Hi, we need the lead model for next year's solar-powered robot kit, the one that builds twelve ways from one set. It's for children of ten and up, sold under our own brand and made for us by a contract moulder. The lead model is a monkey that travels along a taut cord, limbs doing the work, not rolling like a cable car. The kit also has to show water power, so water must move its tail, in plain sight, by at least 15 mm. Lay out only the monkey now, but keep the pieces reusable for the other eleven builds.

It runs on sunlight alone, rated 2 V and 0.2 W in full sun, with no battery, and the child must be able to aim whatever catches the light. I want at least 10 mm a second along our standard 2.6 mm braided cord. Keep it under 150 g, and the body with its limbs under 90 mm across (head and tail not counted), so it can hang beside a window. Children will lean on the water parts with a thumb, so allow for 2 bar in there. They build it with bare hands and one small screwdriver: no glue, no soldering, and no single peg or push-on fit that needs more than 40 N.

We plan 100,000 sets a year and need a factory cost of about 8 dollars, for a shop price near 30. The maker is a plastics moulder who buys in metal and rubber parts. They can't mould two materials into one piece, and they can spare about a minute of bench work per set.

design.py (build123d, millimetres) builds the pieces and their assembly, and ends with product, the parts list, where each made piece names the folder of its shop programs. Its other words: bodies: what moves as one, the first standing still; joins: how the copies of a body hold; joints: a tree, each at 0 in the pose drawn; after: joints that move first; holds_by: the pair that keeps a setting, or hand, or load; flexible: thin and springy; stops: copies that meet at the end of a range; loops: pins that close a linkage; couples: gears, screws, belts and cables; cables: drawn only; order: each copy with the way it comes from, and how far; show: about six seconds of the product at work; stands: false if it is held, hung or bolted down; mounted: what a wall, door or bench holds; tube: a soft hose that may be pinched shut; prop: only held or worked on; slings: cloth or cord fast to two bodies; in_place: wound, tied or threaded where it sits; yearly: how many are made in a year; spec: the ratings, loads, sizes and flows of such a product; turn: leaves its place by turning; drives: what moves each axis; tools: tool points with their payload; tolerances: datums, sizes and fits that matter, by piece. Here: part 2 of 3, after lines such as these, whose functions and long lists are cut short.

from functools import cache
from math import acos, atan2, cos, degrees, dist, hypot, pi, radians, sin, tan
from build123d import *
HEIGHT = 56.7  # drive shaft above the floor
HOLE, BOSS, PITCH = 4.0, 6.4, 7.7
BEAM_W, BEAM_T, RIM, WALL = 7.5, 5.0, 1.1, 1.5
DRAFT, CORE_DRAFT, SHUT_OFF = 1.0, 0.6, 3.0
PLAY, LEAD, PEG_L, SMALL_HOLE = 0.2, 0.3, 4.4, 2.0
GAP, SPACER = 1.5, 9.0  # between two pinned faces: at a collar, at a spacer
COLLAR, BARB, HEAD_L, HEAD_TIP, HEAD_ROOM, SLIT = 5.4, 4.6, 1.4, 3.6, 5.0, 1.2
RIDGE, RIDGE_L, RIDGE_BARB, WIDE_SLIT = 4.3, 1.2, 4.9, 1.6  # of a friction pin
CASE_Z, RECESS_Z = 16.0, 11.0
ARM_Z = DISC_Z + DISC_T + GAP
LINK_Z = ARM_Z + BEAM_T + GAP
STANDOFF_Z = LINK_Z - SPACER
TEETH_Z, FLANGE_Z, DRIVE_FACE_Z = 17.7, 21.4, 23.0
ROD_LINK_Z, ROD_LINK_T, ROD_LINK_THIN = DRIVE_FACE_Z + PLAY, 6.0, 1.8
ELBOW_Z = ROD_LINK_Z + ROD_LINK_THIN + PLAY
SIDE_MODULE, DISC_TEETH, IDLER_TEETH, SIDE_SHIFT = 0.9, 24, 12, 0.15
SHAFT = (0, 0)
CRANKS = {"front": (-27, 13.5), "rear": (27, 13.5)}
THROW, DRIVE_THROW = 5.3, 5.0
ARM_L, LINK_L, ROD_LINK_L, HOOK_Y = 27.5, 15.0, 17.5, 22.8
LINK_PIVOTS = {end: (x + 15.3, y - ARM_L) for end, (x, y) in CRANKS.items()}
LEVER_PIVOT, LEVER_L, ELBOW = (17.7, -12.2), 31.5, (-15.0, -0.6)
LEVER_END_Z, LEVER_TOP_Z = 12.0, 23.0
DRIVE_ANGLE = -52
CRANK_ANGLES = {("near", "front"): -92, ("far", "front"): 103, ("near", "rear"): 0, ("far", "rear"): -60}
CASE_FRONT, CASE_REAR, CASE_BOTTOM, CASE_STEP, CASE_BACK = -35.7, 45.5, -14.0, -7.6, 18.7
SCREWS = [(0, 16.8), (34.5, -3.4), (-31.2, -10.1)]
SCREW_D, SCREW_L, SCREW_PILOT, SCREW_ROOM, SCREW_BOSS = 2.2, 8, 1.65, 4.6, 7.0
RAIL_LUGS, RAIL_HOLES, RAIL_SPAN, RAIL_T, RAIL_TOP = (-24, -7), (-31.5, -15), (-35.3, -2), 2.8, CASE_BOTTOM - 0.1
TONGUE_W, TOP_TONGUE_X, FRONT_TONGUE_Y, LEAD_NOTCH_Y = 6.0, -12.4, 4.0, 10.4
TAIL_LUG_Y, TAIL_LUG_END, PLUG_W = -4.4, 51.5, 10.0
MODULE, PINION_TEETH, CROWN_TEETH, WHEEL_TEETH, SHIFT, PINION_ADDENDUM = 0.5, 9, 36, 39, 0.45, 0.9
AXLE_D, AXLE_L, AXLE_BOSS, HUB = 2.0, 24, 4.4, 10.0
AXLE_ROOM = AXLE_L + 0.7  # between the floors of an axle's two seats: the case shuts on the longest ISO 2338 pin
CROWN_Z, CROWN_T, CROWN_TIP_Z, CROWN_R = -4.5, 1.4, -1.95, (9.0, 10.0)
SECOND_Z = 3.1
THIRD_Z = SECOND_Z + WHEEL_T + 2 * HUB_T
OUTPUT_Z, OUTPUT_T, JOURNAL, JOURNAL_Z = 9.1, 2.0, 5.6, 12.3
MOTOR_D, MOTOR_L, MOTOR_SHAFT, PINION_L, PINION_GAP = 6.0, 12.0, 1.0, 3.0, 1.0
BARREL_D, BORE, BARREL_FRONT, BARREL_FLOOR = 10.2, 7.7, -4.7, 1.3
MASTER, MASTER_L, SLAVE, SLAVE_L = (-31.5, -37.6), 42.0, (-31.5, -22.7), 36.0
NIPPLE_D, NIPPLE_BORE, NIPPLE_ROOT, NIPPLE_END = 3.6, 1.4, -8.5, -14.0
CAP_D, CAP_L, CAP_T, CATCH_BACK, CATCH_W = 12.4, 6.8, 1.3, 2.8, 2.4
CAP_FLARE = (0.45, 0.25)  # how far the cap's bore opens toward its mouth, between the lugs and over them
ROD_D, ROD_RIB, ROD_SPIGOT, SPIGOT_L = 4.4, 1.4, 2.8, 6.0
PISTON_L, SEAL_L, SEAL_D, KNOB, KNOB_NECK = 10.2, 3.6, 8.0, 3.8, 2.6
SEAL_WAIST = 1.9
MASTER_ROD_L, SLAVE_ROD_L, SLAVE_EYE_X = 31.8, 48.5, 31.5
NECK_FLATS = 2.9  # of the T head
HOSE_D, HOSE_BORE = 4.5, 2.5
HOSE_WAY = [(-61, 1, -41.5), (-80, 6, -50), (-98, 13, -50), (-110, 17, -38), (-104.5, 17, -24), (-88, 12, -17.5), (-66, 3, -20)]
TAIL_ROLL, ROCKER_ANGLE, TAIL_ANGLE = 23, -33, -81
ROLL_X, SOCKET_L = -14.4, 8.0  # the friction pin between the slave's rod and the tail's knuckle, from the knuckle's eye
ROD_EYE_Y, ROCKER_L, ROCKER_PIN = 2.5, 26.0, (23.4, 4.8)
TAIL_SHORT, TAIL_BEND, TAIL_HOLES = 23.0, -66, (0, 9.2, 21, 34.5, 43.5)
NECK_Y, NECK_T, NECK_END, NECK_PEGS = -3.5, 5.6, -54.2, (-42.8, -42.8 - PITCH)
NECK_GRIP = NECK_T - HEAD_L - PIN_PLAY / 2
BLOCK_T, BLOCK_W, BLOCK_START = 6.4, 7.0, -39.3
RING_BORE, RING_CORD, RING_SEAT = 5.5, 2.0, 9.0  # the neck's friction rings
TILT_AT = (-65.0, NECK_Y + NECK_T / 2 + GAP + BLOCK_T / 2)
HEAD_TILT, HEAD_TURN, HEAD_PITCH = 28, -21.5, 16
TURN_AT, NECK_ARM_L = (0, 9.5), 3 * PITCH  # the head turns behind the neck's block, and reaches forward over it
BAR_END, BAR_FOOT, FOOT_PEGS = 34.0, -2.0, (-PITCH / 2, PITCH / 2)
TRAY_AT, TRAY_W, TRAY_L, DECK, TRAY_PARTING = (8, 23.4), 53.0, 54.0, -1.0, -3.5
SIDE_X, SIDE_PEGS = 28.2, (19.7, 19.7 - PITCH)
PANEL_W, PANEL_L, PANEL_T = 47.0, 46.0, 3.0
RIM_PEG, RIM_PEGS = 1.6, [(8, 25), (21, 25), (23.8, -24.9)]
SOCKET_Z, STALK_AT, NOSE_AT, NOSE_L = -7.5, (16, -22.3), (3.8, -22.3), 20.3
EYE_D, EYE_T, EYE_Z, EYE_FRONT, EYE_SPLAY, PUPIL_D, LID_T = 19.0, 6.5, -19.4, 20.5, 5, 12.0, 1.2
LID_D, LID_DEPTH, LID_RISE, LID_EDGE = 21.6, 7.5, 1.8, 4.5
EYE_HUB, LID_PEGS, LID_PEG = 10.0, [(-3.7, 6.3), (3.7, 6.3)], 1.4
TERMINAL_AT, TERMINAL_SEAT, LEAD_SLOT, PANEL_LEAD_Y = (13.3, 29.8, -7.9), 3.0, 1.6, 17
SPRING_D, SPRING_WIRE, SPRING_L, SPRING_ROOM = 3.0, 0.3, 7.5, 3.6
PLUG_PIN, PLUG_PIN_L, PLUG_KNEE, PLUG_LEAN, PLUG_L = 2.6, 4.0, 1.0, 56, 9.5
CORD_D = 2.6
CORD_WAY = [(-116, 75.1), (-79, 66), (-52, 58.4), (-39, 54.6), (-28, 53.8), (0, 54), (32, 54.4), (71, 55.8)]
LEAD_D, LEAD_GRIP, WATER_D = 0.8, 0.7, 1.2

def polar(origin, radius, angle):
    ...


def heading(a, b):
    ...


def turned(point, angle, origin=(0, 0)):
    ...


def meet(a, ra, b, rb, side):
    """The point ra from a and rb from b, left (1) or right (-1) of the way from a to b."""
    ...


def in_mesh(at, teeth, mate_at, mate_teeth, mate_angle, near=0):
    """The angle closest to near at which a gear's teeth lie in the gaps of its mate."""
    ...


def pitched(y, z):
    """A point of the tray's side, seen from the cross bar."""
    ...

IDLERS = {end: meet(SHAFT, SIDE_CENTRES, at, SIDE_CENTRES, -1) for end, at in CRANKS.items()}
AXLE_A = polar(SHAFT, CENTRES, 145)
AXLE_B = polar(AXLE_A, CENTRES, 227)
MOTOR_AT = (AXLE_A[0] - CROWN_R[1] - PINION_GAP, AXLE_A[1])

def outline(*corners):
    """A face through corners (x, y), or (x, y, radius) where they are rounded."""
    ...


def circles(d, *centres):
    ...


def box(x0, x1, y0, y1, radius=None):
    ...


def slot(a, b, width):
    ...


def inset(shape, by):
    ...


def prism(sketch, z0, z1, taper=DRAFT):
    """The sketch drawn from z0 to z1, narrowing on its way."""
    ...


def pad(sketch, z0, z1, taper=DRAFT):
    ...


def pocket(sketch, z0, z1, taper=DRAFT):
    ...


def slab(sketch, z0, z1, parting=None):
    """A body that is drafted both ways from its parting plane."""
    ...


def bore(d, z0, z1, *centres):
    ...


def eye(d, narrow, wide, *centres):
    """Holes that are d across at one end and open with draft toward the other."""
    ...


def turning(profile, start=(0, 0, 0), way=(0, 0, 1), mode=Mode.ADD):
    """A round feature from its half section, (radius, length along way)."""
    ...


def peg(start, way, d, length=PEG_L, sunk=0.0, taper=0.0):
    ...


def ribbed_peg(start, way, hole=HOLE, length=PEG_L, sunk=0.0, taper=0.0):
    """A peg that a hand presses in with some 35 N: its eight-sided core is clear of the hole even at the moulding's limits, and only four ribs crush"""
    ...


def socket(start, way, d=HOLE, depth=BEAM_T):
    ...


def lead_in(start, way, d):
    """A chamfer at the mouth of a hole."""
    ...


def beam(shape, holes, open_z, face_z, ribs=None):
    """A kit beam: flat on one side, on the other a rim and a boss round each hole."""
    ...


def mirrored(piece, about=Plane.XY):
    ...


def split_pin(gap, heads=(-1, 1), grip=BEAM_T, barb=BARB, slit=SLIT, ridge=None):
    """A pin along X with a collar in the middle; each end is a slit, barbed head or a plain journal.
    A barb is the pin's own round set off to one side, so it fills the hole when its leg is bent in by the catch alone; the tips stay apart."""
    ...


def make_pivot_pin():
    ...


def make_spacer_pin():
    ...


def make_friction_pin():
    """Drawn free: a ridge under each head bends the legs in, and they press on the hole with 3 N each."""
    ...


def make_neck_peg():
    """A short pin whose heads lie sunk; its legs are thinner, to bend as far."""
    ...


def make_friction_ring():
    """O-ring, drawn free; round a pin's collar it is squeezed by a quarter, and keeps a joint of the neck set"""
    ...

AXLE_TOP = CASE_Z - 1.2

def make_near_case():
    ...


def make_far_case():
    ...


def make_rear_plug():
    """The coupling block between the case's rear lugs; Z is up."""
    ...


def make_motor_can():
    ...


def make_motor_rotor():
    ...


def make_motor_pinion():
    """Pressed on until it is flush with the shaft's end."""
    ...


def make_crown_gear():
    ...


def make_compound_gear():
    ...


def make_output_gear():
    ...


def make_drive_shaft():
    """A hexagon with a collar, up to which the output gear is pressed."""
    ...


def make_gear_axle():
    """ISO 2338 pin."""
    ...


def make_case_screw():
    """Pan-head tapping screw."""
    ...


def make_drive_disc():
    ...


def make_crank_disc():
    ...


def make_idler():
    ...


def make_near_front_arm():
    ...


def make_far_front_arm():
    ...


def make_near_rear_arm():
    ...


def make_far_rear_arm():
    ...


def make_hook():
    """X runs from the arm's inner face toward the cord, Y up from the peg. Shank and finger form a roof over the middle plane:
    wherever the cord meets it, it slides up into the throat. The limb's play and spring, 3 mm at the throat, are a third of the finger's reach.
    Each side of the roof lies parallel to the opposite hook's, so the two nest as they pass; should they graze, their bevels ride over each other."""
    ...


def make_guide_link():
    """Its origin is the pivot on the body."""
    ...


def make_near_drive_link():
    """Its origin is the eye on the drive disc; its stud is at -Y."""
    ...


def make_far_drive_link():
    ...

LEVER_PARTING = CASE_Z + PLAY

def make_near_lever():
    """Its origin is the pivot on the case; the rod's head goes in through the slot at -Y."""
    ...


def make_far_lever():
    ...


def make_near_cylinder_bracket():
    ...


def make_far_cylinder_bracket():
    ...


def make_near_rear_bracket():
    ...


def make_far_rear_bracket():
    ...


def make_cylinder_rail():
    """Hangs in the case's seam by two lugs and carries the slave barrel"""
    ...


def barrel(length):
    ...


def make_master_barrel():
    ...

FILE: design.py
def make_slave_barrel():
    """Two pegs go up through the rail until they meet the case"""
    mouth = RAIL_TOP - RAIL_T - SLAVE[1]
    with BuildPart() as part:
        add(barrel(SLAVE_L))
        for x in RAIL_HOLES:
            ribbed_peg((x - SLAVE[0], mouth, 0), (0, 1, 0), length=CASE_BOTTOM - SLAVE[1] - mouth, sunk=mouth - BARREL_D / 2 + 0.8)
    return part.part


def cap_windows():
    windows = [box(-CATCH_W / 2, CATCH_W / 2, way * (BARREL_D / 2 - 0.5), way * (CAP_D / 2 + 1)) for way in (-1, 1)]
    return [solid for window in windows for solid in prism(window, CAP_T, -CATCH_BACK - 0.1, SHUT_OFF)]


def make_cylinder_cap():
    """Its end wall lies on Z = 0, its skirt goes over the barrel toward -Z.
    The bore centres on the barrel's end and flares to an oval, so the skirt has room to bend as it rides over the lugs."""
    r, inner, mouth, rib = CAP_D / 2, BARREL_D / 2 + 0.03, CAP_T - CAP_L, (ROD_RIB + PLAY) / 2
    # The gland is a cross that keys the rod's ribs, so that the tail's weight can't roll the rod
    gland = (box(-r, r, -rib, rib) + box(-rib, rib, -r, r) + circles(ROD_SPIGOT + 0.4, SHAFT)) & circles(ROD_D + PLAY, SHAFT)
    with BuildPart() as part:
        turning([(0, mouth), (r + 0.35, mouth), (r + 0.35, mouth + 0.9), (r + 0.08, mouth + 0.9), (r, CAP_T, 0.6), (0, CAP_T)])
        pad(box(-r - 0.45, r + 0.45, -2.4, 2.4, 0.4), mouth, CAP_T)
        with BuildSketch():
            Circle(inner)
        with BuildSketch(Plane.XY.offset(mouth)):
            Ellipse(*[inner + flare for flare in CAP_FLARE])
        loft(ruled=True, mode=Mode.SUBTRACT)
        for way in (-1, 1):
            pocket(box(way * (r - 0.05), way * (r + 1), -0.6, 0.6), CAP_T, mouth + 1.8)
        pocket(gland, 0, CAP_T, 0)
        add(cap_windows(), mode=Mode.SUBTRACT)
    return part.part


KNOB_SECTION = [(0, 2.4), (KNOB / 2 - 0.6, 2.4), (KNOB / 2, 1.6), (KNOB / 2, 1.2), (KNOB_NECK / 2, 1.2), (KNOB_NECK / 2, 0)]


def make_piston():
    """Along X; its rear face is at the origin, the seal sits on the knob at -X."""
    r, front = BORE / 2 - PLAY / 2, -PISTON_L
    with BuildPart() as part:
        turning([(radius, front - z) for radius, z in KNOB_SECTION] + [(r, front), (r, front + 1.2), (2.4, front + 1.2), (2.4, -1.2), (r, -1.2), (r, 0), (0, 0)],
                way=(1, 0, 0))
        socket((0, 0, 0), (-1, 0, 0), ROD_SPIGOT, PISTON_L - WALL)
    return part.part


def make_piston_seal():
    """A cup with two thin lips, drawn free: pressure spreads the front one, suction the rear one. Its mouth is on Z = 0.
    At 40 Shore A the lips press with 0.55 N together; wiped with the kit's oil, the seal drags with under 0.2 N."""
    r = SEAL_D / 2
    lip = [(2.45, 0.55), (2.7, 0.55), (r - 0.45, 1.7), (r, 1.7), (r, 1.4)]
    rear, front = ([(radius, SEAL_WAIST + way * z) for radius, z in lip] for way in (-1, 1))
    hollow = KNOB_SECTION[:-2] + [(radius - 0.15, z) for radius, z in KNOB_SECTION[-2:]]  # the mouth grips the knob's neck
    with BuildPart() as part:
        turning(hollow + [(2.3, 0), *rear, (3, SEAL_WAIST), *front[::-1], (2.1, SEAL_L - LEAD), (0, SEAL_L - LEAD)])
    return part.part


def rod_stem(length, end):
    """A cross of ribs along X from the piston at -length to end, and its spigot."""
    with BuildPart() as stem:
        turning([(0, -length), (ROD_D / 2, -length), (ROD_D / 2, end), (0, end)], way=(1, 0, 0))
        for y in (-1, 1):
            for z in (-1, 1):
                pocket(box(-length - 1, end + 1, y * ROD_RIB / 2, y * ROD_D), z * ROD_D / 2, z * ROD_RIB / 2)
    add(stem.part)
    ribbed_peg((-length, 0, 0), (-1, 0, 0), ROD_SPIGOT, SPIGOT_L)


def make_master_rod():
    """Its T head lies along Y. Flats on the necks pass the levers' slots only while the cylinder hangs straight out of them."""
    half, neck = LEVER_END_Z - PLAY, LEVER_END_Z + BEAM_T + PLAY
    with BuildPart() as part:
        rod_stem(MASTER_ROD_L, -2.5)
        turning([(0, -half), (3.5, -half, 0.5), (3.5, half, 0.5), (0, half)], way=(0, 1, 0))
        for way in (-1, 1):
            turning([(0, half), ((HOLE - PLAY) / 2, half), ((HOLE - PLAY) / 2, neck), (3, neck), (3, neck + 2, 0.6), (0, neck + 2)], way=(0, way, 0))
            for side in (-1, 1):
                pocket(box(-HOLE, HOLE, way * half, way * neck), side * NECK_FLATS / 2, side * HOLE / 2, 0)
            for y0, y1 in ((-10.5, -4.3), (-3.1, 3.1), (4.3, 10.5)):
                pocket(box(-1.5, 1.5, y0, y1, 0.5), way * 3.5, way * 0.7)
    return part.part


def roll_socket(way):
    """Takes one end of the friction pin on which the tail rolls; the pin's head opens out in a window"""
    mouth, r = ROLL_X + way * GAP / 2, BEAM_W / 2
    turning([(0, 0), (r, 0), (r, SOCKET_L - 0.6), (r - 0.6, SOCKET_L), (0, SOCKET_L)], (mouth, 0, 0), (way, 0, 0))
    for side in (-1, 1):
        pocket(box(mouth + way * BEAM_T, mouth + way * (BEAM_T + HEAD_L + LEAD), -HEAD_ROOM / 2, HEAD_ROOM / 2), 0, side * r, -CORE_DRAFT)
    socket((mouth, 0, 0), (way, 0, 0), HOLE, BEAM_T + LEAD)


def make_slave_rod():
    """Its origin is under the eye of the tail's knuckle."""
    with BuildPart() as part:
        rod_stem(SLAVE_ROD_L, ROLL_X - SOCKET_L)
        roll_socket(-1)
    return part.part


def hose_way():
    free = MASTER[0] + NIPPLE_END - 2.5
    return Edge.make_spline([Vector(p) for p in ((free, 0, MASTER[1]), *HOSE_WAY, (free, 0, SLAVE[1]))], tangents=[Vector(-1, 0, 0), Vector(1, 0, 0)], scale=False)


def make_hose():
    """Its ends are stretched over the nipples. Drawn in the product's axes."""
    way, root, seat = hose_way(), MASTER[0] + NIPPLE_ROOT, NIPPLE_ROOT - NIPPLE_END + 0.2
    cuff = root - (way @ 0).X
    with BuildPart() as part:
        with BuildSketch(Plane(way @ 0, z_dir=way % 0)):
            Circle(HOSE_D / 2)
            Circle(HOSE_BORE / 2, mode=Mode.SUBTRACT)
        sweep(path=Wire([way]))
        for z in (MASTER[1], SLAVE[1]):
            turning([(NIPPLE_D / 2 - 0.1, 0), (2.7, 0), (2.7, seat), (HOSE_D / 2, cuff), (HOSE_BORE / 2, cuff), (NIPPLE_D / 2 - 0.1, seat)], (root, 0, z),
                    (-1, 0, 0))
    return part.part


# Tail

def make_tail_knuckle():
    """On the end of the slave's rod, cranked up to the eye that carries the rocker; the eye's hole runs along Y"""
    r, top, back = BEAM_W / 2, ROD_EYE_Y + BEAM_T, ROLL_X + GAP / 2 + BEAM_T + HEAD_L + 2 * LEAD
    with BuildPart() as part:
        roll_socket(1)
        slab(outline((back, -1), (-5.4, -1), (-4.4, ROD_EYE_Y + 0.2), (-2.5, ROD_EYE_Y + 0.2), (-2.5, top - 0.2), (-4.6, top - 0.2), (back, r - 0.6)), -1.5, 1.5)
        turning([(HOLE / 2, ROD_EYE_Y), (r, ROD_EYE_Y), (r, top), (HOLE / 2, top)], way=(0, 1, 0))
    return part.part


def make_tail_rocker():
    r = 3.4
    shape = slot((0, 0), (ROCKER_L - r, 0), 2 * r) + box(ROCKER_L - 6, ROCKER_L, -r, r) + slot((ROCKER_PIN[0] - 0.8, 1), ROCKER_PIN, 7.2)
    with BuildPart() as part:
        slab(shape, -BEAM_T, 0)
        for face, floor in ((0, (WALL - BEAM_T) / 2), (-BEAM_T, -(WALL + BEAM_T) / 2)):
            pocket(box(3.3, ROCKER_L - 7, 1.1 - r, r - 1.1, 0.6), face, floor)
        pocket(box(ROCKER_L - 5.8, ROCKER_L - 1.2, 1.1 - r, 1, 0.6), 0, WALL - BEAM_T)
        for y in (-r, 0.9):
            slab(box(ROCKER_L - 1, ROCKER_L + 3.4, y, y + 1.7, 0.6), -BEAM_T, 0)
        pad(circles(6.9, ROCKER_PIN), 0, HEAD_L + 0.2)
        bore(HOLE, -BEAM_T, 0, (0, 0), ROCKER_PIN)
        bore(HEAD_ROOM, 0, 2, ROCKER_PIN)
    return part.part


def make_tail():
    elbow = (TAIL_SHORT, 0)
    holes = [polar(elbow, along, TAIL_BEND) for along in TAIL_HOLES]
    shape = slot((0, 0), elbow, BEAM_W) + slot(elbow, holes[-1], BEAM_W)
    oval = slot((9.5, 0), (16, 0), BEAM_W - 0.6) - slot((9.5, 0), (16, 0), 4.4)
    with BuildPart() as part:
        beam(shape, [(0, 0)] + holes, -BEAM_T, 0, oval + circles(BEAM_W, holes[-1]))
        pad(circles(6.2, holes[2]), 0, 2)
        pad(circles(BEAM_W - 0.4, holes[-1]), -BEAM_T, -BEAM_T - 1.5)
        bore(HOLE, -BEAM_T - 2, 2, holes[2], holes[-1])
        peg((5.5, BEAM_W / 2, -BEAM_T / 2), (0, 1, 0), HOLE, 5, 0.4)
    return part.part


# Neck

def make_neck_beam():
    """Z is up; its flange is shut in behind the case's front wall."""
    r, wall, top = BEAM_W / 2, CASE_FRONT + WALL + PLAY, NECK_T / 2
    holes = [(x, 0) for x in NECK_PEGS]
    with BuildPart() as part:
        slab(box(NECK_END, wall + 0.5, -r, r, 1.2), -top, top)
        slab(box(wall, wall + 2, -r - 2.2, r + 2.2), -top, top)
        for way in (-1, 1):
            slab(box(CASE_FRONT - 1.3, CASE_FRONT - 0.1, way * (r - 0.5), way * (r + 1.5)), -top, top)
        pocket(box(NECK_PEGS[0] + BOSS / 2, wall + 0.5, -1.4, 1.4, 0.6), top, WALL - top)
        eye(HOLE, -top, top, *holes)
        bore(HEAD_ROOM, -top, top - NECK_GRIP, *holes)
    return part.part


def make_neck_block():
    """Drawn from the side; its origin is the axis on which the head tilts."""
    r, w, xs = BLOCK_T / 2, BLOCK_W / 2, [x - TILT_AT[0] for x in NECK_PEGS]
    middle = (sum(xs) / 2, 0)
    with BuildPart() as part:
        slab(circles(RING_SEAT, (0, 0)) + box(0, xs[1] - 3, -r + 0.2, r - 0.2), -BEAM_T / 2, BEAM_T / 2)
        slab(box(xs[1] - 4, BLOCK_START - TILT_AT[0], -r, r, 0.6), -w, w)
        for way in (-1, 1):
            pocket(box(RING_SEAT / 2 + 0.6, xs[1] - 4.4, -1.6, 1.6, 0.5), way * BEAM_T / 2, way * 0.7)
            pad(circles(5.6, middle), way * w, way * (w + 0.5))
            bore(1.6, way * 0.6, way * (w + 1), middle)
        bore(HOLE, -r, r, (0, 0))
        for x in xs:
            socket((x, -r, 0), (0, 1, 0), HOLE, BLOCK_T + 1)
            socket((x, r, 0), (0, -1, 0), HEAD_ROOM, BLOCK_T - NECK_GRIP)
    return part.part


def make_neck_knuckle():
    """A split pin along Y, on which the head tilts, with an eye along Z, in which it turns"""
    r, face = RING_SEAT / 2, BEAM_T / 2 + GAP
    with BuildPart() as part:
        add(Pos(0, face - GAP / 2) * Rot(0, 0, -90) * split_pin(GAP, heads=(1,), barb=RIDGE_BARB, slit=WIDE_SLIT))
        turning([(0, -PLAY), (COLLAR / 2, -PLAY), (COLLAR / 2, 0), (r, 0), (r, WALL), (0, WALL)], (0, face, 0), (0, 1, 0))
        pad(circles(RING_SEAT + PLAY, TURN_AT) + box(-3, 3, face + 0.2, TURN_AT[1]), 0, BEAM_T)
        bore(HOLE, 0, BEAM_T, TURN_AT)
        bore(COLLAR, -r, 0, TURN_AT)
    return part.part


def make_neck_arm():
    """Lies on the cross bar and reaches back to the knuckle"""
    under, holes, pegs = BAR_SEAT + BEAM_T, [(0, k * PITCH) for k in (1, 2, 3)], [(x, 0) for x in FOOT_PEGS]
    with BuildPart() as part:
        beam(slot((0, 0), holes[-1], BEAM_W) + slot(*pegs, BEAM_W) + circles(RING_SEAT + PLAY, holes[-1]), holes, under + BEAM_T, under,
             box(-RING_SEAT, RING_SEAT, PITCH, NECK_ARM_L + RING_SEAT))
        for at in pegs:
            ribbed_peg((*at, under), (0, 0, -1), taper=CORE_DRAFT)
        eye(1.8, under - PEG_L, under + WALL, *pegs)
    return part.part


# Head

BAR_SEAT = BEAM_T / 2 + GAP
FOOT_X = SIDE_X + BEAM_T / 2


def make_cross_bar():
    """Drawn from the front, arched up to the neck's arm; its holes run along Y."""
    top, low = BAR_SEAT + BEAM_T, BAR_FOOT - 4.5
    half = [(17.5, BAR_SEAT, 1), (19.5, low, 1), (BAR_END, low, 0.6), (BAR_END, BAR_FOOT), (23.8, BAR_FOOT, 1), (22.3, 5.5, 1), (16, top, 1)]
    shape = outline(*half, *[(-x, *rest) for x, *rest in half[::-1]])
    with BuildPart() as part:
        slab(shape, -BEAM_W / 2, BEAM_W / 2)
        for way in (-1, 1):
            slab(box(way * (FOOT_X - 3.3), way * (BAR_END + 0.1), low - 0.1, BAR_FOOT, 0.4), -7.3, 7.3)
            for side in (-1, 1):
                pocket(inset(shape, 1.2) & box(way * 7.2, way * (FOOT_X - 4.2), low, top), side * BEAM_W / 2, side * 0.7)
            for z in FOOT_PEGS:
                socket((way * FOOT_X, BAR_FOOT, z), (0, -1, 0), HOLE, 6)
        for x in FOOT_PEGS:
            socket((x, top, 0), (0, -1, 0), HOLE, BEAM_T + 1)
    return part.part


@cache
def make_right_head_arm():
    """Drawn from the head's right, standing on the cross bar."""
    holes = [pitched(y, TRAY_PARTING) for y in (*SIDE_PEGS, SIDE_PEGS[1] - PITCH)]
    knee = pitched(-14.2, -16)
    foot = outline((-7.3, BAR_FOOT, 0.8), (7.3, BAR_FOOT, 0.8), (7.3, knee[1] + 3.5, 3), (-7.3, knee[1] + 3.5, 3))
    shape = slot(holes[0], holes[2], BEAM_W) + slot(holes[2], knee, BEAM_W) + foot
    with BuildPart() as part:
        beam(shape, holes + [(y, knee[1]) for y in FOOT_PEGS], 0, BEAM_T, box(-9, 9, BAR_FOOT - 1, BAR_FOOT + 3))
        for y in FOOT_PEGS:
            ribbed_peg((y, BAR_FOOT, BEAM_T / 2), (0, -1, 0), sunk=0.3)
    return part.part


def make_left_head_arm():
    return mirrored(make_right_head_arm())


def lead_slit(way):
    x, y, floor = TERMINAL_AT
    return prism(box(way * x, way * (x + SPRING_ROOM + 0.5), y - LEAD_SLOT / 2, y + LEAD_SLOT / 2), TRAY_PARTING + 0.5, floor - 1.2, SHUT_OFF)


def terminal_lug(way):
    """The seat of a spring terminal on the tray's back: tight round the lowest coils, free round those that the plug opens,
    and slit for the soldered lead"""
    x, y, floor = TERMINAL_AT
    at, r, top = (way * x, y), SPRING_ROOM / 2 + 1.1, TRAY_PARTING + 0.5
    slab(box(at[0] - r, at[0] + r, TRAY_L / 2 - 1, y + r, 0.9), floor - 1.2, top, TRAY_PARTING)
    bore(SPRING_D - 0.1, floor, top, at)
    bore(SPRING_ROOM, floor + TERMINAL_SEAT, top, at)
    add(lead_slit(way), mode=Mode.SUBTRACT)


def make_panel_tray():
    x, y, low = TRAY_W / 2, TRAY_L / 2, -12.5
    plan = box(-x, x, -y, y, 0.8)
    sockets = [(way * sx, sy) for way in (-1, 1) for sx, sy in (STALK_AT, NOSE_AT)]
    with BuildPart() as part:
        slab(plan, low, 0, TRAY_PARTING)
        skirt = outline((-y - 1, SOCKET_Z), (-23, SOCKET_Z), (-18, -11.3, 3), (-2, -12.2, 40), (y + 1, -5), (y + 1, low - 1), (-y - 1, low - 1))
        extrude(Plane.YZ * skirt, x + 1, both=True, mode=Mode.SUBTRACT)
        for way in (-1, 1):
            extrude(Plane.XZ.offset(24) * outline((way * (x + 1), -3.6), (way * (x - 3.5), SOCKET_Z - 0.1), (way * (x + 1), SOCKET_Z - 0.1)), 4, mode=Mode.SUBTRACT)
        pocket(box(WALL - x, x - WALL, WALL - y, y - WALL), low, DECK - WALL)
        pocket(box(-PANEL_W / 2 - PLAY, PANEL_W / 2 + PLAY, -PANEL_L / 2 - PLAY, PANEL_L / 2 + PLAY), 0, DECK)
        pad(circles(BOSS + 1, *sockets) + box(-NOSE_AT[0], NOSE_AT[0], NOSE_AT[1] - 2, NOSE_AT[1] + 2), DECK - WALL, SOCKET_Z)
        pocket(circles(HOLE, *sockets), SOCKET_Z, DECK - WALL, CORE_DRAFT)
        with BuildSketch(Plane.XZ.offset(y - 0.2)):
            add(box(-5.2, 5.2, -6.6, -1.2))
        with BuildSketch(Plane.XZ.offset(y + 2)):
            add(box(-4.2, 4.2, -4.6, -2.6))
        loft()
        for way in (-1, 1):
            for py in SIDE_PEGS:
                turning([(0, -0.5), (2.8, -0.5), (2.8, SIDE_X - x), (0, SIDE_X - x)], (way * x, py, TRAY_PARTING), (way, 0, 0))
                ribbed_peg((way * SIDE_X, py, TRAY_PARTING), (way, 0, 0))
            pad(circles(3.8, *[(way * px, py) for px, py in RIM_PEGS]), DECK - WALL, DECK - 2 * WALL)
            bore(RIM_PEG, DECK - WALL, 0, *[(way * px, py) for px, py in RIM_PEGS])
            bore(SPRING_ROOM, DECK - WALL, 0, (way * TERMINAL_AT[0], PANEL_LEAD_Y))  # passes the panel's lead with its spring
            terminal_lug(way)
    return part.part


def under_rim_lip():
    inner = PANEL_W / 2 + PLAY
    return prism(box(inner - 1.4, inner + 0.1, -19.2, 19.2), 0, DECK + PANEL_T + PLAY)


@cache
def make_right_rim():
    """Half of the frame that holds the panel in its tray."""
    x, y, inner, lip = TRAY_W / 2 + 1.3, TRAY_L / 2, PANEL_W / 2 + PLAY, DECK + PANEL_T + PLAY
    with BuildPart() as skirt:
        pad(box(x - 1.22, x, -y, 0), 0, -6, CORE_DRAFT)
        extrude(Plane.YZ * outline((-y + 1, 0), (-25.5, -5.4), (-11, -4.7), (-3, 0)), 2 * x, both=True, mode=Mode.INTERSECT)
    with BuildPart() as part:
        pad(outline((2.7, y - 3.8), (inner, y - 3.8), (inner, 3.8 - y), (22, 3.8 - y), (22, -y), (x, -y, 1), (x, y, 1.5), (2.7, y)), 0, 8)
        extrude(Plane.YZ * outline((-y - 1, 0.4), (-20, 6.2, 3), (-2, 7.2, 30), (y + 1, 4.8), (y + 1, 9), (-y - 1, 9)), 2 * x, both=True, mode=Mode.SUBTRACT)
        extrude(Plane.XZ * outline((x + 0.2, 2.5), (x - 2, 8.1), (x + 0.2, 8.1)), y + 1, both=True, mode=Mode.SUBTRACT)
        pad(box(inner - 1.2, inner + 0.5, -19, 19), lip, lip + 1.5)
        add(under_rim_lip(), mode=Mode.SUBTRACT)
        add(skirt.part)
        pocket(box(inner + 1.1, x - 1.6, -17, 20), 0, 3)
        pocket(box(24.4, 25.6, -21.2, -20), 8, 4.2)
        for at in RIM_PEGS:
            ribbed_peg((*at, 0), (0, 0, -1), RIM_PEG, 2.4)
    return part.part


def make_left_rim():
    return mirrored(make_right_rim(), Plane.YZ)


def make_solar_panel():
    with BuildPart() as part:
        pad(box(-PANEL_W / 2, PANEL_W / 2, -PANEL_L / 2, PANEL_L / 2, 1.5), 0, PANEL_T, 0)
        fillet(part.edges().group_by(Axis.Z)[-1], 0.8)
    return part.part


@cache
def make_right_nose():
    """Half of the muzzle between the eyes, drawn from the front; its peg points up at the origin."""
    x = NOSE_AT[0] - 0.05
    shape = outline((-x, 0), (-x, -17.5), (-1.2, -18), (-0.2, -NOSE_L), (7, -NOSE_L, 0.8), (4, -16, 1), (3.3, 0))
    with BuildPart() as part:
        slab(shape, -2.6, 4.6, 0)
        pocket(outline((1.2 - x, -1.2, 0.5), (1.2 - x, -16.4, 0.5), (-0.3, -16.9), (0.7, 1.2 - NOSE_L), (4.6, 1.2 - NOSE_L, 0.3), (2.8, -16.3),
                       (2.1, -1.2, 0.5)), -2.6, 4.6 - WALL)
        ribbed_peg((0, 0, 0), (0, 1, 0), sunk=0.3, taper=CORE_DRAFT)
        peg((3.4, -NOSE_L, 0), (0, -1, 0), HOLE, 3, 0.3)
    return part.part


def make_left_nose():
    return mirrored(make_right_nose(), Plane.YZ)


def make_eye_stalk():
    """Drawn from the side: one peg up into the tray, one forward into the eye."""
    drop, front = EYE_Z - SOCKET_Z, EYE_HUB - EYE_FRONT
    shape = box(-3, 3, drop - 3, 0, 0.6) + box(front, 0, drop - 3, drop + 3, 0.6)
    with BuildPart() as part:
        slab(shape, -2.6, 2.6)
        for way in (-1, 1):
            pocket(inset(shape, 1.2), way * 2.6, way * 0.7)
        ribbed_peg((0, 0, 0), (0, 1, 0), sunk=0.3, taper=CORE_DRAFT)
        ribbed_peg((front, drop, 0), (-1, 0, 0), sunk=0.3)
    return part.part


def make_eye_cup():
    """Its front is at Z = 0 and looks along Z."""
    r, seat = EYE_D / 2, PUPIL_D / 2 + 0.1
    with BuildPart() as part:
        turning([(HOLE / 2, -2.6), (seat, -2.6), (seat + 0.05, -1.5), (r - 1.2, 0), (r - 0.1, 0, 0.5), (r, -EYE_T), (r - 1.2, -EYE_T), (r - 1.3, -2),
                 (seat + 0.7, -3.9), (3.3, -3.9), (3.2, -EYE_HUB), (HOLE / 2, -EYE_HUB)])
        lead_in((0, 0, -2.6), (0, 0, -1), HOLE)
        bore(LID_PEG, -EYE_T, 0, *LID_PEGS)
    return part.part


def make_pupil():
    r = PUPIL_D / 2
    with BuildPart() as part:
        turning([(0, 0), (r, 0), (r - 0.05, 1), (3.4, 2.9, 9), (0, 2.9)])
        pocket(box(-r, r, r - 0.6, r + 1), 2.9, 0)  # room for the gate's scar, under the lid
        ribbed_peg((0, 0, 0), (0, 0, -1), length=2.6)
        bore(1.6, -2.6, 1.3, SHAFT)
    return part.part


def lid_opening():
    return prism(box(-LID_D, LID_D, -LID_D / 2, LID_EDGE), 3, -LID_DEPTH, SHUT_OFF)


def make_eyelid():
    """A hood over the top of the eye cup."""
    r, inner = LID_D / 2, LID_D / 2 - LID_T
    with BuildPart() as part:
        turning([(0, 0), (inner - 0.1, 0), (inner + 0.05, -LID_DEPTH), (r + 0.05, -LID_DEPTH), (r - 0.15, 1.3, 0.5), (5, 2.3, 20), (0, 2.3)], (0, LID_RISE, 0))
        add(lid_opening(), mode=Mode.SUBTRACT)
        for at in LID_PEGS:
            ribbed_peg((*at, 0), (0, 0, -1), LID_PEG, 2.6)
    return part.part


def make_cord():
    with BuildPart() as part:
        with BuildLine() as way:
            Spline(*[(x, 0, z) for x, z in CORD_WAY])
        with BuildSketch(Plane(way.line @ 0, z_dir=way.line % 0)):
            Circle(CORD_D / 2)
        sweep()
    return part.part


def make_spring_terminal():
    """A close-wound spring, drawn free: the plug opens its upper coils by 0.2, and its lower ones are closed by 0.1 in their seat.
    It comes soldered to the panel's lead by its lowest coil. Drawn as a tube"""
    inner = SPRING_D / 2 - SPRING_WIRE
    with BuildPart() as part:
        turning([(inner, 0), (SPRING_D / 2, 0), (SPRING_D / 2, SPRING_L), (inner, SPRING_L)])
    return part.part


def make_lead_plug():
    """A pin with an angled sleeve, which comes crimped on the motor's lead."""
    with BuildPart() as part:
        turning([(0, -PLUG_PIN_L), (PLUG_PIN / 2 - LEAD, -PLUG_PIN_L), (PLUG_PIN / 2, 1 - PLUG_PIN_L), (PLUG_PIN / 2, 0), (SPRING_D / 2, 0),
                 (SPRING_D / 2, PLUG_KNEE + 1.2, 0.8), (0, PLUG_KNEE + 1.2)])
        turning([(0, 0), (0.9, 0), (0.9, PLUG_L, 0.3), (0, PLUG_L)], (0, 0, PLUG_KNEE), (0, sin(radians(PLUG_LEAN)), cos(radians(PLUG_LEAN))))
    return part.part



SIDES = {"near": 1, "far": -1}
SIDE_VIEW = Pos(0, 0, HEIGHT) * Plane.XZ.location
ACROSS = Rot(0, 90, 0)


def placed(at=SHAFT, z=0, angle=0, side="near"):
    return SIDE_VIEW * Pos(*at, SIDES[side] * z) * Rot(0, 0, angle)


def flipped(at, z, angle, side):
    """The place of a piece that serves on both sides: on the far one it is turned over."""
    return placed(at, z, angle, side) * Rot(0 if side == "near" else 180, 0, 0)


def point(at, z=0):
    return [at[0], -z, HEIGHT + at[1]]


def spot(place, *at):
    return list((place * Pos(*at)).position)


def along(place, *way):
    return list((place * Pos(*way)).position - place.position)


IDLER_ANGLES = {end: in_mesh(at, IDLER_TEETH, SHAFT, DISC_TEETH, DRIVE_ANGLE) for end, at in IDLERS.items()}
LIMBS = list(CRANK_ANGLES)
CRANK_TURN = {(side, end): in_mesh(CRANKS[end], DISC_TEETH, IDLERS[end], IDLER_TEETH, IDLER_ANGLES[end], angle) for (side, end), angle in CRANK_ANGLES.items()}
CRANK_PIN = {limb: polar(CRANKS[limb[1]], THROW, CRANK_TURN[limb]) for limb in LIMBS}
ARM_FOOT = {limb: meet(CRANK_PIN[limb], ARM_L, LINK_PIVOTS[limb[1]], LINK_L, -1) for limb in LIMBS}
ARM_PLACE = {limb: placed(CRANK_PIN[limb], ARM_Z, heading(ARM_FOOT[limb], CRANK_PIN[limb]) - 90, limb[0]) for limb in LIMBS}
HOOK_PLACE = {limb: ARM_PLACE[limb] * Pos(0, HOOK_Y) * Rot(0, 90 * SIDES[limb[0]], 0) for limb in LIMBS}

DRIVE_PIN = polar(SHAFT, DRIVE_THROW, DRIVE_ANGLE)
ELBOW_AT = meet(DRIVE_PIN, ROD_LINK_L, LEVER_PIVOT, hypot(*ELBOW), -1)
LEVER_ANGLE = heading(LEVER_PIVOT, ELBOW_AT) - heading((0, 0), ELBOW)
ROD_HEAD = turned((0, -LEVER_L), LEVER_ANGLE, LEVER_PIVOT)
MASTER_PLACE = placed(MASTER, 0, heading(MASTER, ROD_HEAD))
MASTER_ROD = MASTER_PLACE * Pos(dist(MASTER, ROD_HEAD), 0) * Rot(90, 0, 0)
SLAVE_ROD = placed((SLAVE_EYE_X, SLAVE[1]))
TAIL_KNUCKLE = SLAVE_ROD * Rot(TAIL_ROLL, 0, 0)
PISTONS = [MASTER_ROD * Pos(-MASTER_ROD_L, 0), SLAVE_ROD * Pos(-SLAVE_ROD_L, 0)]

THIRD_ANGLE = in_mesh(AXLE_A, PINION_TEETH, SHAFT, WHEEL_TEETH, DRIVE_ANGLE)
SECOND_ANGLE = in_mesh(AXLE_B, PINION_TEETH, AXLE_A, WHEEL_TEETH, THIRD_ANGLE)
CROWN_ANGLE = in_mesh(AXLE_A, PINION_TEETH, AXLE_B, WHEEL_TEETH, SECOND_ANGLE)
MOTOR_PLACE = placed(MOTOR_AT) * ACROSS
ROTOR_PLACE = MOTOR_PLACE * Rot(0, 0, 180 / PINION_TEETH - CROWN_ANGLE * CROWN_TEETH / PINION_TEETH)

TAIL_ROOT = TAIL_KNUCKLE * Rot(-90, 0, 0)
ROCKER = TAIL_ROOT * Pos(0, 0, ROD_EYE_Y - GAP) * Rot(0, 0, ROCKER_ANGLE)
TAIL = ROCKER * Pos(*ROCKER_PIN, -BEAM_T - GAP) * Rot(0, 0, TAIL_ANGLE - ROCKER_ANGLE)

KNUCKLE = Pos(*point(TILT_AT)) * Rot(0, -HEAD_TILT, 0)
SWIVEL = KNUCKLE * Pos(*TURN_AT, BEAM_T + GAP / 2)
HEAD = SWIVEL * Rot(0, 0, HEAD_TURN) * Pos(0, -NECK_ARM_L, GAP / 2 - BAR_SEAT - BEAM_T)
TRAY = HEAD * Pos(0, *TRAY_AT) * Rot(HEAD_PITCH, 0, 0)
STALKS = [TRAY * Pos(way * STALK_AT[0], STALK_AT[1], SOCKET_Z) * Rot(0, 0, way * EYE_SPLAY) for way in (1, -1)]
EYES = [stalk * Pos(0, -EYE_FRONT, EYE_Z - SOCKET_Z) * Rot(90, 0, 0) for stalk in STALKS]
TERMINALS = [TRAY * Pos(way * TERMINAL_AT[0], *TERMINAL_AT[1:]) for way in (1, -1)]

if __name__ == "__main__":
    pivot_pin, spacer_pin, friction_pin, neck_peg = make_pivot_pin(), make_spacer_pin(), make_friction_pin(), make_neck_peg()
    drive_disc, crank_disc, idler, compound_gear = make_drive_disc(), make_crank_disc(), make_idler(), make_compound_gear()
    hook, guide_link, axle, screw = make_hook(), make_guide_link(), make_gear_axle(), make_case_screw()
    cap, piston, seal = make_cylinder_cap(), make_piston(), make_piston_seal()
    stalk, eye_cup, pupil, eyelid = make_eye_stalk(), make_eye_cup(), make_pupil(), make_eyelid()
    spring, plug, friction_ring = make_spring_terminal(), make_lead_plug(), make_friction_ring()
    drive_link_angle = heading(ELBOW_AT, DRIVE_PIN) - 90

    assembly = Compound(children=[
        placed() * make_far_case(),  # Far case-1
        placed() * make_near_case(),  # Near case-1
        *[placed(at, WALL) * screw for at in SCREWS],  # Case screw
        MOTOR_PLACE * make_motor_can(),  # Motor can-1
        ROTOR_PLACE * make_motor_rotor(),  # Motor rotor-1
        ROTOR_PLACE * Pos(0, 0, PINION_GAP) * make_motor_pinion(),  # Motor pinion-1
        *[placed(at, AXLE_TOP - AXLE_ROOM) * axle for at in (AXLE_A, AXLE_B)],  # Gear axle
        placed(AXLE_A, CROWN_Z, CROWN_ANGLE) * make_crown_gear(),  # Crown gear-1
        placed(AXLE_B, SECOND_Z, SECOND_ANGLE) * compound_gear,  # Second gear-1
        placed(AXLE_A, THIRD_Z, THIRD_ANGLE) * compound_gear,  # Third gear-1
        placed(SHAFT, OUTPUT_Z, DRIVE_ANGLE) * make_output_gear(),  # Output gear-1
        placed(angle=DRIVE_ANGLE) * make_drive_shaft(),  # Drive shaft-1
        Pos(*point((CASE_REAR, TAIL_LUG_Y))) * make_rear_plug(),  # Rear plug-1
        *[flipped(SHAFT, 0, DRIVE_ANGLE, side) * drive_disc for side in SIDES],  # Drive disc
        *[flipped(IDLERS[end], 0, IDLER_ANGLES[end], side) * idler for side, end in LIMBS],  # Idler
        *[flipped(CRANKS[end], 0, CRANK_TURN[side, end], side) * crank_disc for side, end in LIMBS],  # Crank disc
        *[placed(CRANKS[end], CASE_Z + GAP / 2, 35, side) * ACROSS * pivot_pin for side, end in LIMBS],  # Pivot pin
        *[placed(CRANK_PIN[limb], ARM_Z - GAP / 2, CRANK_TURN[limb] / 3 - 55, limb[0]) * ACROSS * pivot_pin for limb in LIMBS],  # Pivot pin
        *[ARM_PLACE[limb] * Pos(0, -ARM_L, SIDES[limb[0]] * (BEAM_T + GAP / 2)) * Rot(0, 0, 0 if limb[1] == "front" else -40) * ACROSS * pivot_pin for limb in LIMBS],  # Pivot pin
        *[flipped(LINK_PIVOTS[end], LINK_Z - SPACER / 2, 45, side) * ACROSS * spacer_pin for side, end in LIMBS],  # Spacer pin
        ARM_PLACE["near", "front"] * make_near_front_arm(),  # Near front arm-1
        ARM_PLACE["far", "front"] * make_far_front_arm(),  # Far front arm-1
        ARM_PLACE["near", "rear"] * make_near_rear_arm(),  # Near rear arm-1
        ARM_PLACE["far", "rear"] * make_far_rear_arm(),  # Far rear arm-1
        *[HOOK_PLACE[limb] * hook for limb in LIMBS],  # Hook
        *[flipped(LINK_PIVOTS[end], LINK_Z, heading(ARM_FOOT[side, end], LINK_PIVOTS[end]), side) * guide_link for side, end in LIMBS],  # Guide link
        placed(DRIVE_PIN, ROD_LINK_Z, drive_link_angle) * make_near_drive_link(),  # Near drive link-1
        placed(DRIVE_PIN, ROD_LINK_Z, drive_link_angle, "far") * make_far_drive_link(),  # Far drive link-1
        placed(LEVER_PIVOT, 0, LEVER_ANGLE) * make_near_lever(),  # Near lever-1
        placed(LEVER_PIVOT, 0, LEVER_ANGLE) * make_far_lever(),  # Far lever-1
        placed() * make_near_cylinder_bracket(),  # Near cylinder bracket-1
        placed() * make_far_cylinder_bracket(),  # Far cylinder bracket-1
        placed() * make_near_rear_bracket(),  # Near rear bracket-1
        placed() * make_far_rear_bracket(),  # Far rear bracket-1
        placed() * make_cylinder_rail(),  # Cylinder rail-1
        MASTER_PLACE * make_master_barrel(),  # Master barrel-1
        placed(SLAVE) * make_slave_barrel(),  # Slave barrel-1
        *[place * ACROSS * cap for place in (MASTER_PLACE * Pos(MASTER_L, 0), placed(SLAVE) * Pos(SLAVE_L, 0))],  # Cylinder cap
        MASTER_ROD * make_master_rod(),  # Master rod-1
        SLAVE_ROD * make_slave_rod(),  # Slave rod-1
        *[place * piston for place in PISTONS],  # Piston
        *[place * Pos(-PISTON_L, 0) * Rot(0, -90, 0) * seal for place in PISTONS],  # Piston seal
        Pos(0, 0, HEIGHT) * make_hose(),  # Hose-1
        TAIL_KNUCKLE * make_tail_knuckle(),  # Tail knuckle-1
        ROCKER * make_tail_rocker(),  # Tail rocker-1
        TAIL * make_tail(),  # Tail-1
        *[place * Pos(0, 0, GAP / 2) * ACROSS * friction_pin for place in (ROCKER, TAIL)],  # Friction pin
        SWIVEL * ACROSS * friction_pin,  # Friction pin-3
        SLAVE_ROD * Pos(ROLL_X, 0) * friction_pin,  # Friction pin-4
        *[place * friction_ring for place in (placed(TILT_AT, BEAM_T / 2 + GAP / 2, side="far"), SWIVEL)],  # Friction ring
        Pos(*point((0, NECK_Y))) * make_neck_beam(),  # Neck beam-1
        *[Pos(*point((x, NECK_Y + NECK_T / 2 + GAP / 2))) * ACROSS * neck_peg for x in NECK_PEGS],  # Neck peg
        placed(TILT_AT) * make_neck_block(),  # Neck block-1
        KNUCKLE * make_neck_knuckle(),  # Neck knuckle-1
        HEAD * make_neck_arm(),  # Neck arm-1
        HEAD * Rot(90, 0, 0) * make_cross_bar(),  # Cross bar-1
        HEAD * Plane.YZ.offset(SIDE_X).location * make_right_head_arm(),  # Right head arm-1
        HEAD * Plane.YZ.offset(-SIDE_X).location * make_left_head_arm(),  # Left head arm-1
        TRAY * make_panel_tray(),  # Panel tray-1
        TRAY * Pos(0, 0, DECK) * make_solar_panel(),  # Solar panel-1
        TRAY * make_right_rim(),  # Right rim-1
        TRAY * make_left_rim(),  # Left rim-1
        TRAY * Pos(*NOSE_AT, SOCKET_Z) * Rot(90, 0, 0) * make_right_nose(),  # Right nose-1
        TRAY * Pos(-NOSE_AT[0], NOSE_AT[1], SOCKET_Z) * Rot(90, 0, 0) * make_left_nose(),  # Left nose-1
        *[place * Plane.YZ.location * stalk for place in STALKS],  # Eye stalk
        *[place * eye_cup for place in EYES],  # Eye cup
        *[place * Pos(0, 0, -2.6) * pupil for place in EYES],  # Pupil
        *[place * eyelid for place in EYES],  # Eyelid
        *[place * spring for place in TERMINALS],  # Spring terminal
        *[place * Pos(0, 0, SPRING_L) * plug for place in TERMINALS],  # Lead plug
        Pos(0, 0, HEIGHT) * make_cord(),  # Cord-1
    ])


# The product

BLUE, YELLOW, WHITE, GREY, CLEAR_BLUE = "#17499a plastic", "#f7c80e plastic", "#f1f1f4 plastic", "#a3a3a6 plastic", "clear #12a0f0"
ACETAL = "acetal (POM)"
MOULDED = {
    ("ABS", BLUE): ["Near case", "Far case", "Near cylinder bracket", "Far cylinder bracket", "Tail", "Panel tray", "Pupil"],
    ("ABS", YELLOW): ["Near front arm", "Far front arm", "Near rear arm", "Far rear arm", "Near drive link", "Far drive link", "Near lever", "Far lever",
                      "Near rear bracket", "Far rear bracket", "Rear plug", "Cylinder rail", "Master rod", "Slave rod", "Tail knuckle", "Tail rocker",
                      "Neck beam", "Neck block", "Neck arm", "Cross bar", "Right head arm", "Left head arm", "Right rim", "Left rim", "Right nose",
                      "Left nose", "Eye cup"],
    ("ABS", WHITE): ["Hook", "Guide link", "Eyelid"],
    ("ABS", GREY): ["Eye stalk"],
    (ACETAL, GREY): ["Pivot pin", "Spacer pin", "Neck peg"],
    (ACETAL, WHITE): ["Drive disc", "Crank disc", "Cylinder cap", "Third gear"],
    (ACETAL, YELLOW): ["Idler", "Motor pinion", "Neck knuckle"],
    (ACETAL, "#d2281e plastic"): ["Crown gear"],
    (ACETAL, "#f08a1c plastic"): ["Second gear"],
    (ACETAL, "#18a85a plastic"): ["Output gear", "Piston"],
    ("PC", CLEAR_BLUE): ["Master barrel", "Slave barrel"],
    ("silicone", "black rubber"): ["Piston seal"],
}
FOLDERS = {"Second gear": "compound_gear", "Third gear": "compound_gear"}
MOTOR = "brushed solar motor 6 x 12, 2 V 0.15 W, 6500 rpm"
AXIS, UP, NEAR, FAR = [0, -1, 0], [0, 0, 1], [0, -1, 0], [0, 1, 0]
OUT = {"near": NEAR, "far": FAR}
NUMBERED = [(k, side, end, f"{side} {end}", f"{side.title()} {end} arm-1") for k, (side, end) in enumerate(LIMBS, 1)]
TAIL_UP, TAIL_DOWN, HEAD_UP, TRAY_UP, TRAY_DOWN = along(TAIL, 0, 0, 1), along(TAIL, 0, 0, -1), along(HEAD, 0, 0, 1), along(TRAY, 0, 0, 1), along(TRAY, 0, 0, -1)
ROD_WAY = along(MASTER_ROD, 1, 0, 0)


def hinge(name, on, at, z=0, **more):
    return {"name": name, "type": "hinge", "on": on, "moves": name, "at": point(at, z), "axis": AXIS, **more}


def put(copies, way=None, travel=None):
    copies = [copies] if isinstance(copies, str) else copies
    return {"put": copies, "from": way, "travel": travel} if way else {"put": copies}


def against(way):
    return [-v for v in way]


def on(body, place, at, way):
    return [body, spot(place, *at), along(place, *way)]


def motor_lead(k, finish, loop):
    """From the motor's end, out through the notch in the seam, along the loop and into a plug."""
    apart, centre, plug = (0.5, -0.5)[k], Pos(0, 0, HEIGHT), TERMINALS[k] * Pos(0, 0, SPRING_L + PLUG_KNEE) * Rot(-PLUG_LEAN, 0, 0)
    ends = [on("body", centre, (MOTOR_AT[0] - MOTOR_L, 0, MOTOR_AT[1] + 1.8 + apart), (-1, 0, 1)),
            *[on("body", centre, (x, 0, LEAD_NOTCH_Y + apart), (-1, 0, 0.15)) for x in (CASE_FRONT + WALL, CASE_FRONT - 0.5)]]
    return {"d": LEAD_D, "finish": finish, "through": ends + [on(body, centre, at, way) for body, at, way in loop] + [on("head", plug, (0, 0, PLUG_L), (0, 0, -1))]}


def panel_lead(k, finish):
    """From the panel's back, down through the deck and up through the slit in a lug to the lowest coil of its spring, where it is soldered"""
    way = (1, -1)[k]
    x, coil = way * TERMINAL_AT[0], way * (SPRING_D - SPRING_WIRE) / 2
    return {"d": LEAD_D, "finish": finish, "through": [on("head", TRAY, (x, PANEL_LEAD_Y - 0.5, DECK), (0, 0, -1)), on("head", TRAY, (x + coil, 25, -13.5), (0, 1, 0)),
                                                       *[on("head", TERMINALS[k], (coil, 0, z), (0, 0, 1)) for z in (-1.2, 0)]]}


def water_column():
    hose, face = hose_way(), (LEAD - PISTON_L - SEAL_L, 0, 0)
    return {"d": WATER_D, "finish": "clear", "through": [
        on("master piston", PISTONS[0], face, (-1, 0, 0)), on("master barrel", MASTER_PLACE, (NIPPLE_END, 0, 0), (-1, 0, 0)),
        *[on("body", Pos(0, 0, HEIGHT), hose @ (k / 16), hose % (k / 16)) for k in range(1, 16)],
        on("body", placed(SLAVE), (NIPPLE_END, 0, 0), (1, 0, 0)), on("slave piston", PISTONS[1], face, (1, 0, 0))]}


def cylinder_steps(name, k, way):
    """The cap is slid on the rod before the piston goes on; the seal is oiled, and all go into the barrel."""
    return [{"group": f"{name} plunger", "steps": [put(f"{name.title()} rod-1"), put(f"Cylinder cap-{k}", against(way), 70),
                                                   put(f"Piston-{k}", against(way), 12), put(f"Piston seal-{k}", against(way), 6)]},
            {"group": f"{name} cylinder", "steps": [put(f"{name.title()} barrel-1"), put(f"@{name} plunger", way, 50)]}]


product = {
    "name": "Solar hydraulic monkey, rope-climbing toy robot",
    "yearly": 100000,
    "pieces": {
        **{name: {"folder": FOLDERS.get(name, name.lower().replace(" ", "_")), "material": material, "finish": finish}
           for (material, finish), names in MOULDED.items() for name in names},
        "Friction pin": {"folder": "friction_pin", "material": ACETAL, "finish": GREY, "flexible": True},  # its legs, 1.15 thick, are springs
        "Friction ring": {"bought": f"ORING {RING_BORE}x{RING_CORD:g}", "material": "silicone", "finish": "black rubber"},  # 40 Shore A: it presses with some 12 N
        "Drive shaft": {"folder": "drive_shaft", "material": "stainless steel 304", "finish": "stainless steel"},
        "Case screw": {"bought": f"TAPPING {SCREW_D}x{SCREW_L}"},
        "Gear axle": {"bought": f"ISO2338 {AXLE_D:g}x{AXLE_L}"},
        "Motor can": {"bought": MOTOR, "material": "steel", "finish": "nickel", "grams": 1.1},
        "Motor rotor": {"bought": MOTOR, "material": "steel", "finish": "steel", "grams": 0.4},
        "Solar panel": {"bought": "solar panel 47 x 46, 2 V 100 mA, with two leads soldered to its terminals", "material": "epoxy", "finish": "#808698 plastic", "grams": 11},
        "Spring terminal": {"bought": f"spring terminal {SPRING_D:g} x {SPRING_L}, wire {SPRING_WIRE}, nickel plated", "material": "steel", "finish": "nickel", "grams": 0.1,
                            "flexible": True},
        "Lead plug": {"bought": f"sleeved pin plug {PLUG_PIN} mm", "material": "brass", "finish": "#33363c plastic", "grams": 0.1},
        "Hose": {"bought": "silicone hose 4.5 x 2.5, 165 long", "material": "silicone", "finish": "#1c8fdc rubber", "tube": HOSE_D, "grams": 2.2},
        "Cord": {"bought": "braided polyester cord 2.6 mm", "material": "fabric", "finish": "#ea2418 fabric", "prop": True, "grams": 0.9},
    },
    "bodies": {
        "body": ["Far case-1", "Near case-1"],
        "drive": ["Drive shaft-1", "Output gear-1", "Drive disc-1", "Drive disc-2"],
        "third gear": ["Third gear-1"], "second gear": ["Second gear-1"], "crown gear": ["Crown gear-1"], "rotor": ["Motor rotor-1", "Motor pinion-1"],
        **{f"{limb} {name}": copies for k, side, end, limb, arm in NUMBERED for name, copies in
           {"idler": [f"Idler-{k}"], "crank": [f"Crank disc-{k}", f"Pivot pin-{k + 4}"], "arm": [arm, f"Hook-{k}", f"Pivot pin-{k + 8}"],
            "link": [f"Guide link-{k}", f"Spacer pin-{k}"]}.items()},
        **{f"{side} {name}": [f"{side.title()} {name}-1"] for side in SIDES for name in ("drive link", "lever")},
        "master barrel": ["Master barrel-1", "Cylinder cap-1"],
        "master piston": ["Master rod-1", "Piston-1", "Piston seal-1"],
        "slave piston": ["Slave rod-1", "Piston-2", "Piston seal-2", "Friction pin-4"],
        "tail knuckle": ["Tail knuckle-1", "Friction pin-1"],
        "tail rocker": ["Tail rocker-1", "Friction pin-2"], "tail": ["Tail-1"],
        "knuckle": ["Neck knuckle-1", "Friction pin-3", "Friction ring-2"],
        "head": [f"{name}-1" for name in ("Neck arm", "Cross bar", "Right head arm", "Left head arm", "Panel tray", "Solar panel", "Right rim", "Left rim",
                                          "Right nose", "Left nose")]
                + [f"{name}-{k}" for name in ("Eye stalk", "Eye cup", "Pupil", "Eyelid", "Spring terminal", "Lead plug") for k in (1, 2)],
    },
    "joins": [
        ["Motor pinion-1", "Motor rotor-1", "press"],
        *[[copy, "Drive shaft-1", "press"] for copy in ("Output gear-1", "Drive disc-1", "Drive disc-2")],
        *[join for k, side, end, limb, arm in NUMBERED for join in (
            [f"Pivot pin-{k}", f"{side.title()} case-1", "snap"], [f"Pivot pin-{k + 4}", f"Crank disc-{k}", "snap"], [f"Pivot pin-{k + 8}", arm, "snap"],
            [f"Hook-{k}", arm, "press"], [f"Hook-{k}", arm, "snap"], [f"Spacer pin-{k}", f"Guide link-{k}", "snap"])],
        *[[f"{side} {name} bracket-1", f"{side} case-1", "press"] for side in ("Near", "Far") for name in ("cylinder", "rear")],
        ["Slave barrel-1", "Cylinder rail-1", "press"], ["Hose-1", "Slave barrel-1", "press"],
        *[join for k, name in ((1, "Master"), (2, "Slave")) for join in (
            [f"Cylinder cap-{k}", f"{name} barrel-1", "snap"], [f"Piston-{k}", f"{name} rod-1", "press"], [f"Piston seal-{k}", f"Piston-{k}", "snap"])],
        *[join for k, (one, other) in enumerate((("Tail knuckle-1", "Tail rocker-1"), ("Tail rocker-1", "Tail-1"), ("Neck knuckle-1", "Neck arm-1"),
                                                 ("Slave rod-1", "Tail knuckle-1")), 1)
          for join in ([f"Friction pin-{k}", one, "snap"], [other, f"Friction pin-{k}", "snap"])],
        ["Neck knuckle-1", "Neck block-1", "snap"], ["Neck arm-1", "Cross bar-1", "press"],
        *[[copy, pivot, "snap"] for k, side, end, limb, arm in NUMBERED for copy, pivot in (
            (f"Idler-{k}", f"{side.title()} case-1"), (f"Crank disc-{k}", f"Pivot pin-{k}"), (arm, f"Pivot pin-{k + 4}"),
            (f"Guide link-{k}", f"Pivot pin-{k + 8}"))],
        *[[copy, pivot, "snap"] for k, side in ((1, "Near"), (2, "Far")) for copy, pivot in (
            (f"{side} drive link-1", f"Drive disc-{k}"), (f"{side} lever-1", f"{side} drive link-1"))],
        *[[f"Neck peg-{k}", copy, "snap"] for k in (1, 2) for copy in ("Neck beam-1", "Neck block-1")],
        *[join for k, hand in ((1, "Right"), (2, "Left")) for join in (
            [f"{hand} head arm-1", "Cross bar-1", "press"], [f"{hand} head arm-1", "Panel tray-1", "press"], [f"{hand} rim-1", "Panel tray-1", "press"],
            [f"{hand} nose-1", "Panel tray-1", "press"], [f"Eye stalk-{k}", "Panel tray-1", "press"], [f"Eye cup-{k}", f"Eye stalk-{k}", "press"],
            [f"Pupil-{k}", f"Eye cup-{k}", "press"], [f"Eyelid-{k}", f"Eye cup-{k}", "press"],
            [f"Spring terminal-{k}", "Panel tray-1", "press"], [f"Lead plug-{k}", f"Spring terminal-{k}", "press"])],
    ],
    "joints": [
        hinge("drive", "body", SHAFT), hinge("third gear", "body", AXLE_A), hinge("second gear", "body", AXLE_B), hinge("crown gear", "body", AXLE_A),
        hinge("rotor", "body", MOTOR_AT, axis=[1, 0, 0]),
        *[joint for k, side, end, limb, arm in NUMBERED for joint in (
            hinge(f"{limb} idler", "body", IDLERS[end], SIDES[side] * TEETH_Z), hinge(f"{limb} crank", "body", CRANKS[end], SIDES[side] * TEETH_Z),
            hinge(f"{limb} arm", f"{limb} crank", CRANK_PIN[side, end], SIDES[side] * ARM_Z),
            hinge(f"{limb} link", f"{limb} arm", ARM_FOOT[side, end], SIDES[side] * LINK_Z))],
        *[joint for side, way in SIDES.items() for joint in (
            hinge(f"{side} drive link", "drive", DRIVE_PIN, way * ROD_LINK_Z), hinge(f"{side} lever", f"{side} drive link", ELBOW_AT, way * ELBOW_Z))],
        hinge("master barrel", "body", MASTER),
        {"name": "master piston", "type": "slide", "on": "master barrel", "moves": "master piston", "at": spot(PISTONS[0], 0, 0, 0), "axis": ROD_WAY,
         "range": [-20.3, 6.6]},
        {"name": "slave piston", "type": "slide", "on": "body", "moves": "slave piston", "at": spot(PISTONS[1], -PISTON_L, 0, 0), "axis": [1, 0, 0],
         "range": [-2.6, 21.5]},
        # Tail and head are set by hand, and have no stops of their own: a range ends on the body or a limb. "after" is no lock, only the pose
        # that leaves room for the whole range; a setting near its end lies in the way of a moving limb, and the hose gives way to the head
        {"name": "tail roll", "type": "hinge", "on": "slave piston", "moves": "tail knuckle", "at": spot(SLAVE_ROD, ROLL_X, 0, 0), "axis": [1, 0, 0],
         "after": {"drive": 190, "tail": 96}, "holds_by": ["Friction pin-4", "Tail knuckle-1"]},
        {"name": "tail rocker", "type": "hinge", "on": "tail knuckle", "moves": "tail rocker", "at": spot(ROCKER, 0, 0, 0), "axis": TAIL_UP, "range": [-28, 141],
         "after": {"drive": 190, "tail": 96, "tail roll": -113}, "holds_by": ["Friction pin-1", "Tail rocker-1"]},
        {"name": "tail", "type": "hinge", "on": "tail rocker", "moves": "tail", "at": spot(TAIL, 0, 0, 0), "axis": TAIL_UP, "range": [-31, 164],
         "holds_by": ["Friction pin-2", "Tail-1"]},
        {"name": "head tilt", "type": "hinge", "on": "body", "moves": "knuckle", "at": point(TILT_AT), "axis": AXIS, "range": [-34, 81],
         "holds_by": ["Friction ring-1", "Neck knuckle-1"]},
        {"name": "head turn", "type": "hinge", "on": "knuckle", "moves": "head", "at": spot(SWIVEL, 0, 0, 0), "axis": HEAD_UP, "range": [-190, 38],
         "after": {"head tilt": 33}, "holds_by": ["Friction ring-2", "Neck arm-1"]},
    ],
    "stops": [  # the crank turns both pistons back short of these
        {"joint": "master piston", "at": -20.3, "between": ["Master rod-1", "Cylinder cap-1"]},
        {"joint": "master piston", "at": 6.6, "between": ["Piston-1", "Cylinder cap-1"]},
        {"joint": "slave piston", "at": -2.6, "between": ["Slave rod-1", "Cylinder cap-2"]},
        {"joint": "slave piston", "at": 21.5, "between": ["Piston-2", "Cylinder cap-2"]},
    ],
    "loops": [
        *[{"between": [f"{limb} link", "body"], "at": point(LINK_PIVOTS[end], SIDES[side] * STANDOFF_Z), "axis": AXIS} for k, side, end, limb, arm in NUMBERED],
        *[{"between": [f"{side} lever", "body"], "at": point(LEVER_PIVOT, way * LEVER_PARTING), "axis": AXIS} for side, way in SIDES.items()],
        *[{"between": ["master piston", f"{side} lever"], "at": point(ROD_HEAD, way * LEVER_END_Z), "axis": AXIS} for side, way in SIDES.items()],
    ],
